We keep being asked for a proper poker chip box, by card clubs and by gift shops that already take our wooden games. I'd like a wooden one with a cover, holding 100 chips: 50 white, 25 red, 25 blue. Chips are the ordinary size, 38 mm across and 3 mm thick, so people can top up with their own. We supply the chips too. At the table you should be able to pick up one chip or 25 at once with finger and thumb, with the cover out of the way. Shut, the box gets turned over in bags, and the colours mustn't mix.

It has to go in our shelf carton, so no more than 215 x 130 x 55 mm shut, and under 850 g with the chips in. People will pick it up by the cover, any way up, and it mustn't come apart. I'd still like opening and shutting to take less than 5 N. Someone will lean a hand on the shut box, say 150 N, and someone will bang it shut about as hard. It lives in dry rooms, with the wood at 6 to 10% moisture, and the cover mustn't bind through the year.

Reckon on 5,000 boxes a year at a direct cost of 20 euros or less, chips included. We're a small wooden-games shop: there's money for one hard tool in the whole project, and two people at the bench, so nothing that needs fitting by hand.

## Design

**Where 100 chips go**

The chips fix the size of everything else. Four stacks of 25 would be 75 mm high, so flat stacks have to be shorter. Eight stacks of 12 or 13 do fit, but fingers reach only the top chips, and 25 doesn't split evenly. I stand the chips on edge instead, where finger and thumb can take one or a whole row.

Five rows of 20 need 192 mm for the chips, and with end walls and some room they come to about 230 mm, over the 215 allowed. Two rows of 50 fit, but red and blue would share a row. Four rows of 25 across the box give each row one colour: red, white, white, blue. At a pitch of 38.5 mm the chips clear each other by 0.5 mm. The room inside is 157 x 78 mm, which leaves a 75 mm row 3 mm of end play.

The mass limit picks the chip material. Weighted chips of 10 g would use 1,000 g by themselves. A polystyrene chip of this size is about 3 g, so the set is about 300 g. At 500,000 a year the chips also earn the one hard tool: an injection mould parted round the middle of the chip's edge, run in three colours. Each face has a raised rim 3.5 mm wide round a middle sunk by 0.4 mm, so chips touch only on their rims.

**Low sides, and a cover that still stays on**

The sides must be low enough for fingers. I make them 31 mm high; the chips reach 42 mm, so 11 mm stands free. That rules out a flat lid sliding in grooves inside the sides, since those sides would have to rise past the chips. A hinged lid stays in the way and needs bought hardware. A lift-off lid comes away when the box is picked up by it.

So the cover is a shallow hood that slides on lengthwise and comes right off. Hung outside 11 mm sides, 10 mm skirts with 1 mm of clearance would make the box 122 mm wide, and the cover and a leaning hand would have to rest on narrow grooves in the sides. I cut a step into each side instead, 19 mm above the table, and the skirts stand on it, flush with the tray.

Above the step each side has a groove 7 mm high and 5 mm deep, under a rail 5 mm high. A tongue 6.5 mm high on the skirt runs in it. Tongue and groove have 0.5 mm of play in height and 0.5 mm a side; the rest of the skirt stays 1 mm clear sideways, so only the tongues guide. With the cover pushed fully aside, 4 mm of tongue is still under the rail.

The high end rises to 46 mm and fills the hood's open mouth when shut. The low end is only 30 mm high, so the hood's own end piece can come to rest above it, with a gap of 1.5 mm, half a chip's thickness.

**Keeping the colours apart**

Each row lies in a round seat in the floor, 38.8 mm in diameter and 12 mm deep. The cover clears the chips by 1.5 mm. A chip that rolls up the seat's edge meets the cover with its centre 8.5 mm above that edge. The two contacts then stand at about 63 degrees, and the chip can jam only if friction exceeds tan 31.5°, about 0.6. With a seat only 6 mm deep that limit would be about 0.37, which plastic on wood can reach.

**The stop and the catch**

A rebate 3 mm deep runs all round the underside of the cover top. It takes the skirts and end piece, and at the open end its shoulder meets the inner face of the high end. They overlap by 2.5 mm, or 2 mm with the cover lifted by its play: 150 N / (2 x 78 mm) is about 1 MPa. For that reason the high end's inner top edge stays square while the other top edges are rounded.

Friction alone won't hold the cover. The loaded tray weighs about 5.5 N and would slide out if the box were carried on end. A magnet or ball catch costs money and fitting time, so the catch is part of the tongue. A kerf 3 mm wide and 50 mm long frees the tongue's tail as a spring 2.5 mm thick and 6.5 mm high, with the grain along it. A 2 mm swell on the tail rides up the groove's floor near the end of the stroke, then settles in a hollow.

With 41 mm from the kerf's end to the swell's crest, and 2.5 mm more for the give of the root, the stiffness is 3 x 12,000 x 8.5 / 43.5³, about 3.7 N/mm. Riding in bends the tail 1.5 mm, which takes about 6 N and 40 MPa, or 50 MPa with the cover pushed aside. Maple breaks at around 100. Shut, the tail is almost relaxed, so it should take little set. I estimate about 12 N to free the cover.

**Wood, and how it is cut**

Sides, ends and skirts are maple strip with the grain along their length, which hardly changes with moisture. Each side is one moulded section, crosscut, then routed at its ends and drilled. Both ends of a side get the same entry radius and hollow, so one part serves left and right: 10,000 a year from one set-up. The skirts share one moulding too, but their tongues are routed in two hands.

The floor and cover top are plywood. A solid maple top 113 mm wide would move by about 1.5 mm between 6 and 10% moisture, more than the tongues' whole side play of 1 mm. The floor is 15 mm sheet, with 3 mm left under the chips. It has a tongue into each end wall and stays 1 mm off the table. The top is 6 mm sheet.

The only bought parts are four 3 x 35 mm countersunk wood screws, driven through the sides into the ends. They enter end grain, where glue alone holds poorly, and go 18 mm deep.

**Putting it together**

The floor's tongues are glued into the two ends, then the sides go on and the screws are driven. For the cover, the top lies face down, the skirts are glued into its rebate against the shoulder, and the end piece goes between them. Tray and cover are sanded, stained and varnished after gluing, and the grooves are waxed. Then the chips are loaded and the cover slides on.

**Check against the brief**

- Capacity: met, with 100 chips.
- Colours kept apart when turned over: met with full rows, as the headroom is at most 2 mm with the cover lifted. In a part row chips can topple, so that case is to be tested.
- Ordinary chips: met for 38 x 3 mm. A full row has 78 mm, so its chips may average 3.1 mm in thickness. A 39 mm chip won't fit the seats.
- Picking up chips: to be tested by hand. A row stands 11 mm above the sides; a single chip is pinched from the gaps between the tops of the rows, which are tightest beside the high end.
- Size: met, at 192 x 113 x 49.5 mm shut.
- Mass: met, at about 740 g filled.
- Under 5 N to open and shut: missed at the shut end. The cover weighs about 2 N, so at a friction of 0.4 it runs at 0.8 N. I estimate 5 to 9 N over the last 19 mm of shutting and 9 to 16 N to free it. A catch under 5 N couldn't hold a 5.5 N tray, so I put holding first. Before release the swells must give way to a latch released by thumb, made without a second hard tool and needing no fitting by hand. Its force in shutting and release has to be tested. The model still has the swells and no latch.
- Picked up by the cover: to be tested; the estimate of 9 to 16 N is 1.6 to 3 times the tray's weight. That is for the swells; the latch has to pass the same test.
- Hand of 150 N: to be tested at the open end. At the middle of the top it holds: across the 80 mm span an 80 mm strip sees 150 x 80 / 4 = 3,000 N·mm, about 6 MPa. If the skirts hold its edges rigid, the 3 mm rebate there sees half that moment, about 13 MPa. Cut to 3 mm, birch plywood takes about 40 MPa along its face grain but only about 10 MPa across it, so the sheet has to be birch with its face grain across the box. The lip over the high end is only 3 mm thick and can sink 0.5 mm before it lands, so that spot is to be tested.
- Banged shut at 150 N: to be tested. The stop face sees only 1 MPa, but the butted corners behind it rely on screws and glue in end grain.
- Binding in dry rooms: met in width by the plywood top and the play: 113 mm of plywood moves about 0.1 mm, against 1 mm. In height the high end is 46 mm of maple across the grain, and swells about as much as the sides and skirts that carry the top over it. If their growth rings lie opposite ways, they can differ by 46 x 4 x (0.0035 - 0.0017), about 0.33 mm of the 0.5 mm play. Cutting tolerances that fit in the rest are still to be set.
- Cost: not costed. The identical sides, the shared skirt moulding and the single chip mould serve it, but the latch adds to it. Material, chips and labour must be added up against the 20 euros before release.
- One hard tool: met. Only the chips need one.
- Two people: to be tested. Nothing is fitted by hand, but the bench time per box isn't worked out, and 5,000 boxes a year can't be promised until it is.

The hood isn't dust-tight over the low end. The sprung tails need straight-grained strip, so the shop must sort for it.

design.py (build123d, millimetres) builds the pieces and their assembly, and ends with product, the parts list, where each made piece names the folder of its shop programs. Its other words: bodies: what moves as one, the first standing still; joins: how the copies of a body hold; joints: a tree, each at 0 in the pose drawn; after: joints that move first; holds_by: the pair that keeps a setting, or hand, or load; loose: taken away before the rest moves; stops: copies that meet at the end of a range; followers: pushed along until they touch; order: each copy with the way it comes from, and how far; show: about six seconds of the product at work; limbs: a latch, tab or flap that bends as part of its piece; carries: the load of its use; yearly: how many are made in a year; spec: the ratings, loads, sizes and flows of such a product; turn: leaves its place by turning.

FILE: design.py
"""Wooden poker chip case: a tray for 100 chips, and a hood that slides on along its sides."""
from math import degrees, radians, tan

from build123d import *


# Chips
CHIP_D, CHIP_T, CHIP_EDGE_R = 38, 3, 0.4
RIM_W = 3.5
DISH, DISH_SLOPE = 0.4, 0.6  # depth and flank of the sunk middle of each face
ROW_COLOURS = ["Red", "White", "White", "Blue"]
PER_ROW, ROW_PITCH = 25, 38.5

# Tray
LENGTH, WIDTH = 192, 113
WALL = 17.5  # 11/16 in planed strip
LOW_T = 16  # the low end stands a little back from the ends of the sides
SIDE_H, LOW_H, HIGH_H = 31, 30, 46
LEDGE_H = 19  # the cover runs on this step
RAIL_W, RAIL_H = 11, 5  # the rail keeps the cover down
NECK_W = 6  # wood behind the running groove
EDGE_R, CORNER_R = 1, 1.5
HIGH_R = 3  # outer corners of the high end
ROOM_L, ROOM_W = LENGTH - 2 * WALL, WIDTH - 2 * WALL
GROOVE_TOP = SIDE_H - RAIL_H

# Floor, with a tongue into each end and a seat for each row
FLOOR_T, FLOOR_Z = 15, 1  # it stays clear of the table
SEAT_DEPTH = 12  # so deep that no chip can roll up its edge and wedge under the cover
SEAT_D = CHIP_D + 0.8  # takes the 1 1/2 in chip
TENON_T, TENON_L, GLUE_GAP = 4.5, 4, 0.2
FLOOR_TOP = FLOOR_Z + FLOOR_T

# Countersunk wood screws
SCREW_D, HEAD_D, HEAD_SUNK = 3, 6, 0.5
SCREW_X, SCREW_Z = 88, 10
SCREW_L, SLOT = 35, 0.8  # length and slot
CLEAR_D, PILOT_D, PILOT_DEPTH = 3.2, 2.1, 21
SINK_D, PILOT_Y = HEAD_D + 2 * HEAD_SUNK, ROOM_L / 2 - SCREW_X

# Cover: the tongues
PLAY = 0.5  # of the tongues in their grooves, and over the rails and the high end
CLEAR = 1  # beside the rails and the high end: more than PLAY, so that only the tongues guide
TOP_T, REBATE = 6, 3  # the rebate takes skirts and end; at the open end its shoulder stops on the high end
SKIRT_T, SKIRT_H = WALL - CLEAR, HIGH_H + PLAY - LEDGE_H
WEB_T = SKIRT_T - RAIL_W
TONGUE_W, TONGUE_H = WALL - NECK_W - PLAY, GROOVE_TOP - LEDGE_H - PLAY
MOUTH_W, MOUTH_H = WIDTH - 2 * SKIRT_T, HIGH_H - SIDE_H
CHANNEL_TOP = SKIRT_H - MOUTH_H  # the rail runs between this and the tongue
LEAD_L, LEAD_H, LIP_LEAD, ENTRY_R = 3, 1.5, 1, 3  # lead-ins of skirts, top and grooves
COVER_AT, COVER_TURN = Vector(-80.5, -148, 0), 4

# A kerf lets the tail of each tongue spring. At the end of the stroke a swell on it rides up the groove's floor and
# settles on the flank of a hollow, almost relaxed: it keeps the cover against its stop up to about 12 N
KERF_W, KERF_L = 3, 50  # the grain runs along the tail, which gives 3.7 N/mm at the swell
SWELL_H, SWELL_TOP, SWELL_R, SWELL_FOOT_R = 2, 2, 2, 6
SHUT_ANGLE, HOLD_ANGLE = 8, 35
HOLLOW_R, HOLLOW_DEPTH, HOLLOW_RUN = 10, 2, 6
SWELL_X, HOLLOW_X = 9 - LENGTH / 2, LENGTH / 2 - 16  # the swell's crest, and the hollow's middle
SWELL = [(SWELL_X - SWELL_H / tan(radians(HOLD_ANGLE)), TONGUE_W), (SWELL_X, TONGUE_W + SWELL_H),
         (SWELL_X + SWELL_TOP, TONGUE_W + SWELL_H), (SWELL_X + SWELL_TOP + SWELL_H / tan(radians(SHUT_ANGLE)), TONGUE_W)]

# Moulded sections as (y, z), or (y, z, radius) where an edge is eased
SIDE_SECTION = [(0, 0), (WALL, 0, EDGE_R), (WALL, LEDGE_H, EDGE_R), (NECK_W, LEDGE_H), (NECK_W, GROOVE_TOP),
                (RAIL_W, GROOVE_TOP), (RAIL_W, SIDE_H), (0, SIDE_H)]
SKIRT_SECTION = [(0, 0, EDGE_R), (TONGUE_W, 0), (TONGUE_W, TONGUE_H), (WEB_T, TONGUE_H), (WEB_T, CHANNEL_TOP),
                 (SKIRT_T, CHANNEL_TOP), (SKIRT_T, SKIRT_H), (0, SKIRT_H)]
COVER_END_SECTION = [(0, 0, EDGE_R), (WALL, 0, EDGE_R), (WALL, MOUTH_H), (0, MOUTH_H)]

ROW_X = [(i - (len(ROW_COLOURS) - 1) / 2) * ROW_PITCH for i in range(len(ROW_COLOURS))]
CHIP_Y = [(i - (PER_ROW - 1) / 2) * CHIP_T for i in range(PER_ROW)]
CHIP_Z = FLOOR_TOP - SEAT_DEPTH + CHIP_D / 2
COVER = Location(COVER_AT, (0, 0, -COVER_TURN))


def strip(section, length):
    """A length of moulding along x."""
    with BuildPart() as moulding:
        with BuildSketch(Plane.YZ) as profile:
            Polygon(*[corner[:2] for corner in section], align=None)
            for y, z, radius in (corner for corner in section if len(corner) == 3):
                fillet(profile.vertices().sort_by_distance((y, z, 0))[0], radius)
        extrude(amount=length / 2, both=True)
    return moulding.part


def make_side():
    """Inner face at y = 0; ledge, running groove and rail toward +y."""
    with BuildPart() as side:
        add(strip(SIDE_SECTION, LENGTH))
        with BuildSketch() as plan:
            Rectangle(LENGTH, WALL, align=(Align.CENTER, Align.MIN))
            fillet(plan.vertices().group_by(Axis.Y)[-1], CORNER_R)
        extrude(amount=SIDE_H, mode=Mode.INTERSECT)
        fillet(side.edges().filter_by(Axis.Z).filter_by_position(Axis.Y, RAIL_W - 1, RAIL_W + 1), CORNER_R)
        fillet(side.edges().group_by(Axis.Z)[-1], EDGE_R)
        with Locations(Plane.ZX.offset(WALL)):
            with Locations((SCREW_Z, -SCREW_X), (SCREW_Z, SCREW_X)):
                CounterSinkHole(CLEAR_D / 2, SINK_D / 2, counter_sink_angle=90)
        with BuildSketch(Plane.XY.offset(LEDGE_H)):  # entry and hollow at each end, so that both sides are alike
            Rectangle(LENGTH, WALL, align=(Align.CENTER, Align.MIN))
            RectangleRounded(LENGTH, 2 * NECK_W, ENTRY_R, mode=Mode.SUBTRACT)
            with Locations([(s * HOLLOW_X, NECK_W - HOLLOW_DEPTH + HOLLOW_R) for s in (-1, 1)]):
                SlotCenterToCenter(HOLLOW_RUN, 2 * HOLLOW_R)
        extrude(amount=GROOVE_TOP - LEDGE_H, mode=Mode.SUBTRACT)
    return side.part


def end_wall(thickness, height):
    """Grain along x; the inner face, with the groove for the floor, at y = 0 and looking to +y."""
    with BuildPart() as wall:
        Box(ROOM_W, thickness, height, align=(Align.CENTER, Align.MAX, Align.MIN))
        with BuildSketch(Plane.YZ):
            with Locations((0, FLOOR_TOP - TENON_T)):
                Rectangle(TENON_L + GLUE_GAP, TENON_T + GLUE_GAP, align=(Align.MAX, Align.MIN))
        extrude(amount=ROOM_W / 2, both=True, mode=Mode.SUBTRACT)
        with Locations([Plane((s * ROOM_W / 2, PILOT_Y, SCREW_Z), z_dir=(s, 0, 0)) for s in (-1, 1)]):
            Hole(PILOT_D / 2, PILOT_DEPTH)
    return wall.part


def make_low_end():
    with BuildPart() as end:
        add(end_wall(LOW_T, LOW_H))
        fillet(end.edges().group_by(Axis.Z)[-1].filter_by(Axis.X), EDGE_R)
    return end.part


def make_high_end():
    """The inner face stops the cover, and stays flat right up to its top edge."""
    with BuildPart() as end:
        add(end_wall(WALL, HIGH_H))
        with BuildSketch(Plane.XY.offset(SIDE_H)):  # the outer corners are round above the sides
            Rectangle(ROOM_W, WALL, align=(Align.CENTER, Align.MAX))
            RectangleRounded(ROOM_W, 2 * WALL, HIGH_R, mode=Mode.SUBTRACT)
        extrude(amount=HIGH_H - SIDE_H, mode=Mode.SUBTRACT)
        fillet(end.edges().group_by(Axis.Z)[-1].sort_by(Axis.Y)[:-1], CORNER_R)
    return end.part


def make_floor():
    with BuildPart() as floor:
        with BuildSketch(Plane.XZ):
            Rectangle(ROOM_L, FLOOR_T, align=(Align.CENTER, Align.MIN))
            with Locations((0, FLOOR_T - TENON_T / 2)):
                Rectangle(ROOM_L + 2 * TENON_L, TENON_T)
            with Locations([(x, FLOOR_T - SEAT_DEPTH + SEAT_D / 2) for x in ROW_X]):
                Circle(SEAT_D / 2, mode=Mode.SUBTRACT)
        extrude(amount=ROOM_W / 2, both=True)
    return floor.part


def make_skirt():
    """Outer face at y = 0; the tongue points to +y. The nose, at +x, enters the groove first."""
    nose = LENGTH / 2
    with BuildPart() as skirt:
        add(strip(SKIRT_SECTION, LENGTH))
        with BuildSketch() as plan:
            Rectangle(LENGTH, SKIRT_T, align=(Align.CENTER, Align.MIN))
            fillet(plan.vertices().filter_by(lambda corner: corner.X > 0 or corner.Y < WEB_T), CORNER_R)
        extrude(amount=SKIRT_H, mode=Mode.INTERSECT)
        fillet(skirt.edges().filter_by(Axis.Z).sort_by_distance((nose, TONGUE_W, TONGUE_H / 2))[0], CORNER_R)
        with BuildSketch() as tail:
            Polygon((-nose, TONGUE_W), (-nose, WEB_T), (SWELL[-1][0], WEB_T), *reversed(SWELL), align=None)
            fillet(tail.vertices().group_by(Axis.Y)[-1], SWELL_R)
            fillet(tail.vertices().sort_by_distance((*SWELL[0], 0))[0], SWELL_FOOT_R)
        extrude(amount=TONGUE_H)
        with BuildSketch():
            with Locations((-nose, WEB_T + KERF_W / 2)):
                SlotOverall(2 * KERF_L, KERF_W)
        extrude(amount=TONGUE_H, mode=Mode.SUBTRACT)
        with BuildSketch(Plane.XZ.offset(-WEB_T)):  # flared mouth for the rail
            Polygon((nose - LEAD_L, TONGUE_H), (nose, TONGUE_H - LEAD_H), (nose, CHANNEL_TOP + LEAD_H),
                    (nose - LEAD_L, CHANNEL_TOP), align=None)
        extrude(amount=-RAIL_W, mode=Mode.SUBTRACT)
        with BuildSketch(Plane.XZ):  # ramp onto the ledge
            Polygon((nose - LEAD_L, 0), (nose, 0), (nose, LEAD_H), align=None)
        extrude(amount=-SKIRT_T, mode=Mode.SUBTRACT)
    return skirt.part


def make_far_skirt():
    return mirror(make_skirt(), Plane.YZ)


def make_cover_end():
    return strip(COVER_END_SECTION, MOUTH_W)


def make_cover_top():
    """The floor of the rebate is at z = 0."""
    with BuildPart() as top:
        with BuildSketch():
            RectangleRounded(LENGTH, WIDTH, CORNER_R)
        extrude(amount=TOP_T - REBATE)
        fillet(top.edges().group_by(Axis.Z)[-1], EDGE_R)
        with BuildSketch():
            Rectangle(ROOM_L, MOUTH_W)
        extrude(amount=-REBATE)
        with BuildSketch(Plane.XZ):  # leads the open end over the high end
            Polygon((LENGTH / 2 - LIP_LEAD, 0), (LENGTH / 2, 0), (LENGTH / 2, LIP_LEAD), align=None)
        extrude(amount=MOUTH_W / 2, both=True, mode=Mode.SUBTRACT)
    return top.part


def make_chip():
    r, h = CHIP_D / 2, CHIP_T / 2
    face = [(0, h - DISH), (r - RIM_W - DISH_SLOPE, h - DISH), (r - RIM_W, h), (r, h)]
    with BuildPart() as chip:
        with BuildSketch(Plane.XZ) as half:
            Polygon(*[(x, -z) for x, z in face], *reversed(face), align=None)
            fillet(half.vertices().group_by(Axis.X)[-1], CHIP_EDGE_R)
        revolve(axis=Axis.Z)
    return chip.part


def make_screw():
    r, head = SCREW_D / 2, HEAD_D / 2
    with BuildPart() as screw:
        with BuildSketch(Plane.XZ):
            Polygon((0, 0), (0, -SCREW_L), (r, 1.2 * SCREW_D - SCREW_L), (r, r - head), (head, 0), align=None)
        revolve(axis=Axis.Z)
        Box(HEAD_D, SLOT, 2 * SLOT, mode=Mode.SUBTRACT)
    return screw.part


if __name__ == "__main__":
    side, chip, screw = make_side(), make_chip(), make_screw()
    rows = {colour: [Location((x, y, CHIP_Z), (90, 0, 0)) for x, c in zip(ROW_X, ROW_COLOURS) if c == colour for y in CHIP_Y]
            for colour in ROW_COLOURS}
    screws = [Location((x, s * (WIDTH / 2 - HEAD_SUNK), SCREW_Z), (-s * 90, 0, 0)) for s in (-1, 1) for x in (-SCREW_X, SCREW_X)]
    assembly = Compound(children=[
        Location((0, 0, FLOOR_Z)) * make_floor(),  # Floor-1
        Location((-ROOM_L / 2, 0, 0), (0, 0, -90)) * make_low_end(),  # Low end-1
        Location((ROOM_L / 2, 0, 0), (0, 0, 90)) * make_high_end(),  # High end-1
        Location((0, -ROOM_W / 2, 0), (0, 0, 180)) * side,  # Side-1
        Location((0, ROOM_W / 2, 0)) * side,  # Side-2
        *[place * screw for place in screws],  # Screw
        *[place * chip for place in rows["Red"]],  # Red chip
        *[place * chip for place in rows["White"]],  # White chip
        *[place * chip for place in rows["Blue"]],  # Blue chip
        COVER * Location((0, -WIDTH / 2, 0)) * make_skirt(),  # Skirt-1
        COVER * Location((0, WIDTH / 2, 0), (0, 0, 180)) * make_far_skirt(),  # Far skirt-1
        COVER * Location((-ROOM_L / 2, 0, CHANNEL_TOP), (0, 0, 90)) * make_cover_end(),  # Cover end-1
        COVER * Location((0, 0, SKIRT_H)) * make_cover_top(),  # Cover top-1
    ])

SHUT = 800
CARRY = Vector(-SHUT, 0, LEDGE_H + PLAY / 3) - COVER_AT
SWING_AXIS = CARRY.cross(Vector(0, 0, 1)).cross(CARRY).normalized()
SWING_AT = COVER_AT + CARRY / 2 + SWING_AXIS.cross(CARRY) / (2 * tan(radians(COVER_TURN / 2)))
ENTRY = SHUT - LENGTH - 15  # the tongues just before the grooves
ASIDE = -130  # clear of the low end

CHIPS = [f"{c} chip-{i + 1}" for c in dict.fromkeys(ROW_COLOURS) for i in range(PER_ROW * ROW_COLOURS.count(c))]
ENDS, SIDES, SKIRTS = ["Low end-1", "High end-1"], ["Side-1", "Side-2"], ["Skirt-1", "Far skirt-1"]
STAIN = "walnut"  # oil stain on the pale wood, under the varnish
TAIL_L = KERF_L - KERF_W / 2  # the sprung tail of a tongue bends until its tip meets the web
ROOT_X, ROOT_Y = TAIL_L - LENGTH / 2, WIDTH / 2 - (WEB_T + KERF_W + TONGUE_W) / 2

product = {
    "name": "Wooden poker chip case with sliding cover",
    "yearly": 5000,
    "pieces": {
        "Floor": {"folder": "floor", "material": "plywood", "finish": STAIN},
        "Low end": {"folder": "low_end", "material": "maple", "finish": STAIN},
        "High end": {"folder": "high_end", "material": "maple", "finish": STAIN},
        "Side": {"folder": "side", "material": "maple", "finish": STAIN},
        "Skirt": {"folder": "skirt", "material": "maple", "finish": STAIN},
        "Far skirt": {"folder": "far_skirt", "material": "maple", "finish": STAIN},
        "Cover end": {"folder": "cover_end", "material": "maple", "finish": STAIN},
        "Cover top": {"folder": "cover_top", "material": "plywood", "finish": STAIN},
        "Red chip": {"folder": "chip", "material": "PS", "finish": "#d02a3a plastic"},
        "White chip": {"folder": "chip", "material": "PS", "finish": "#f0f0e6 plastic"},
        "Blue chip": {"folder": "chip", "material": "PS", "finish": "#1f50b6 plastic"},
        "Screw": {"bought": f"WOOD {SCREW_D}x{SCREW_L}", "finish": "blackened steel"},
    },
    "bodies": {"tray": ["Floor-1", *ENDS, *SIDES], "cover": ["Cover top-1", "Cover end-1", *SKIRTS]},
    "joins": [
        *[["Floor-1", wall, "glue"] for wall in ENDS + SIDES],
        *[[end, side, "glue"] for end in ENDS for side in SIDES],
        *[[name, skirt, "glue"] for name in ("Cover top-1", "Cover end-1") for skirt in SKIRTS],
        ["Cover top-1", "Cover end-1", "glue"],
        *[[chip, "Floor-1", "rests"] for chip in CHIPS],
    ],
    "joints": [
        {"name": "cover", "type": "turn-slide", "on": "tray", "moves": "cover", "loose": True,
         "at": list(SWING_AT), "about": list(SWING_AXIS), "axis": [1, 0, 0],
         "range": {"turn": [0, COVER_TURN], "slide": [ASIDE, SHUT]}, "after": {"cover.turn": COVER_TURN},
         "holds_by": ["Skirt-1", "Side-1"]},  # when shut, and the far tongue likewise
    ],
    "limbs": [{"name": f"tongue {n}", "of": skirt, "at": list((COVER * Pos(ROOT_X, -s * ROOT_Y, TONGUE_H / 2)).position),
               "box": [[min(s * ROOT_X, -s * LENGTH), WEB_T + KERF_W / 2, -1], [max(s * ROOT_X, -s * LENGTH), SKIRT_T, TONGUE_H + 1]],
               "axis": [0, 0, s], "range": [0, degrees(KERF_W / TAIL_L)]} for n, skirt, s in zip((1, 2), SKIRTS, (1, -1))],
    "followers": [{"joint": f"tongue {n}", "between": [f"tongue {n}", f"Side-{n}"], "toward": -1} for n in (1, 2)],
    "stops": [{"joint": "cover.slide", "at": SHUT, "between": ["Cover top-1", "High end-1"]}],
    "order": [
        {"put": ["Floor-1"]},
        {"put": ["Low end-1"], "from": [-1, 0, 0], "travel": 20},
        {"put": ["High end-1"], "from": [1, 0, 0], "travel": 20},
        {"put": ["Side-1"], "from": [0, -1, 0], "travel": 20},
        {"put": ["Side-2"], "from": [0, 1, 0], "travel": 20},
        {"put": ["Screw-1", "Screw-2"], "from": [0, -1, 0], "travel": 40},
        {"put": ["Screw-3", "Screw-4"], "from": [0, 1, 0], "travel": 40},
        # The tray, glued up in bare wood, is now sanded flush, stained and varnished, and its grooves are waxed.
        {"put": CHIPS[0::2], "from": [0, 0, 1], "travel": 50},
        {"put": CHIPS[1::2], "from": [0, 0, 1], "travel": 50},
        {"group": "cover", "steps": [
            {"put": ["Cover top-1"]},
            {"put": SKIRTS, "from": [0, 0, -1], "travel": 20},
            {"put": ["Cover end-1"], "from": [0, 0, -1], "travel": 30}]},
        {"put": ["@cover"], "from": [0, 0, 1], "travel": 60},  # finished like the tray after gluing, and laid on the table
    ],
    "show": [
        {"move": {"cover.slide": ASIDE}, "seconds": 0.7},
        {"move": {"cover.turn": COVER_TURN, "cover.slide": ENTRY}, "seconds": 1},
        {"move": {"cover.slide": SHUT}, "seconds": 1.8},
        {"move": {"cover.slide": SHUT}, "seconds": 0.6},
        {"move": {"cover.slide": ENTRY}, "seconds": 1.4},
        {"move": {"cover.turn": 0, "cover.slide": ASIDE}, "seconds": 0.8},
        {"move": {"cover.slide": 0}, "seconds": 0.5},
    ],
    "carries": [{"on": ["Cover top-1"], "newtons": 150}],  # a hand that leans on it
    "spec": {"grams": 740, "loads": [  # the cover slammed shut
        {"on": "High end-1", "newtons": 150, "way": [1, 0, 0], "at": [ROOM_L / 2, 0, HIGH_H - (REBATE - PLAY) / 2]}]},
}
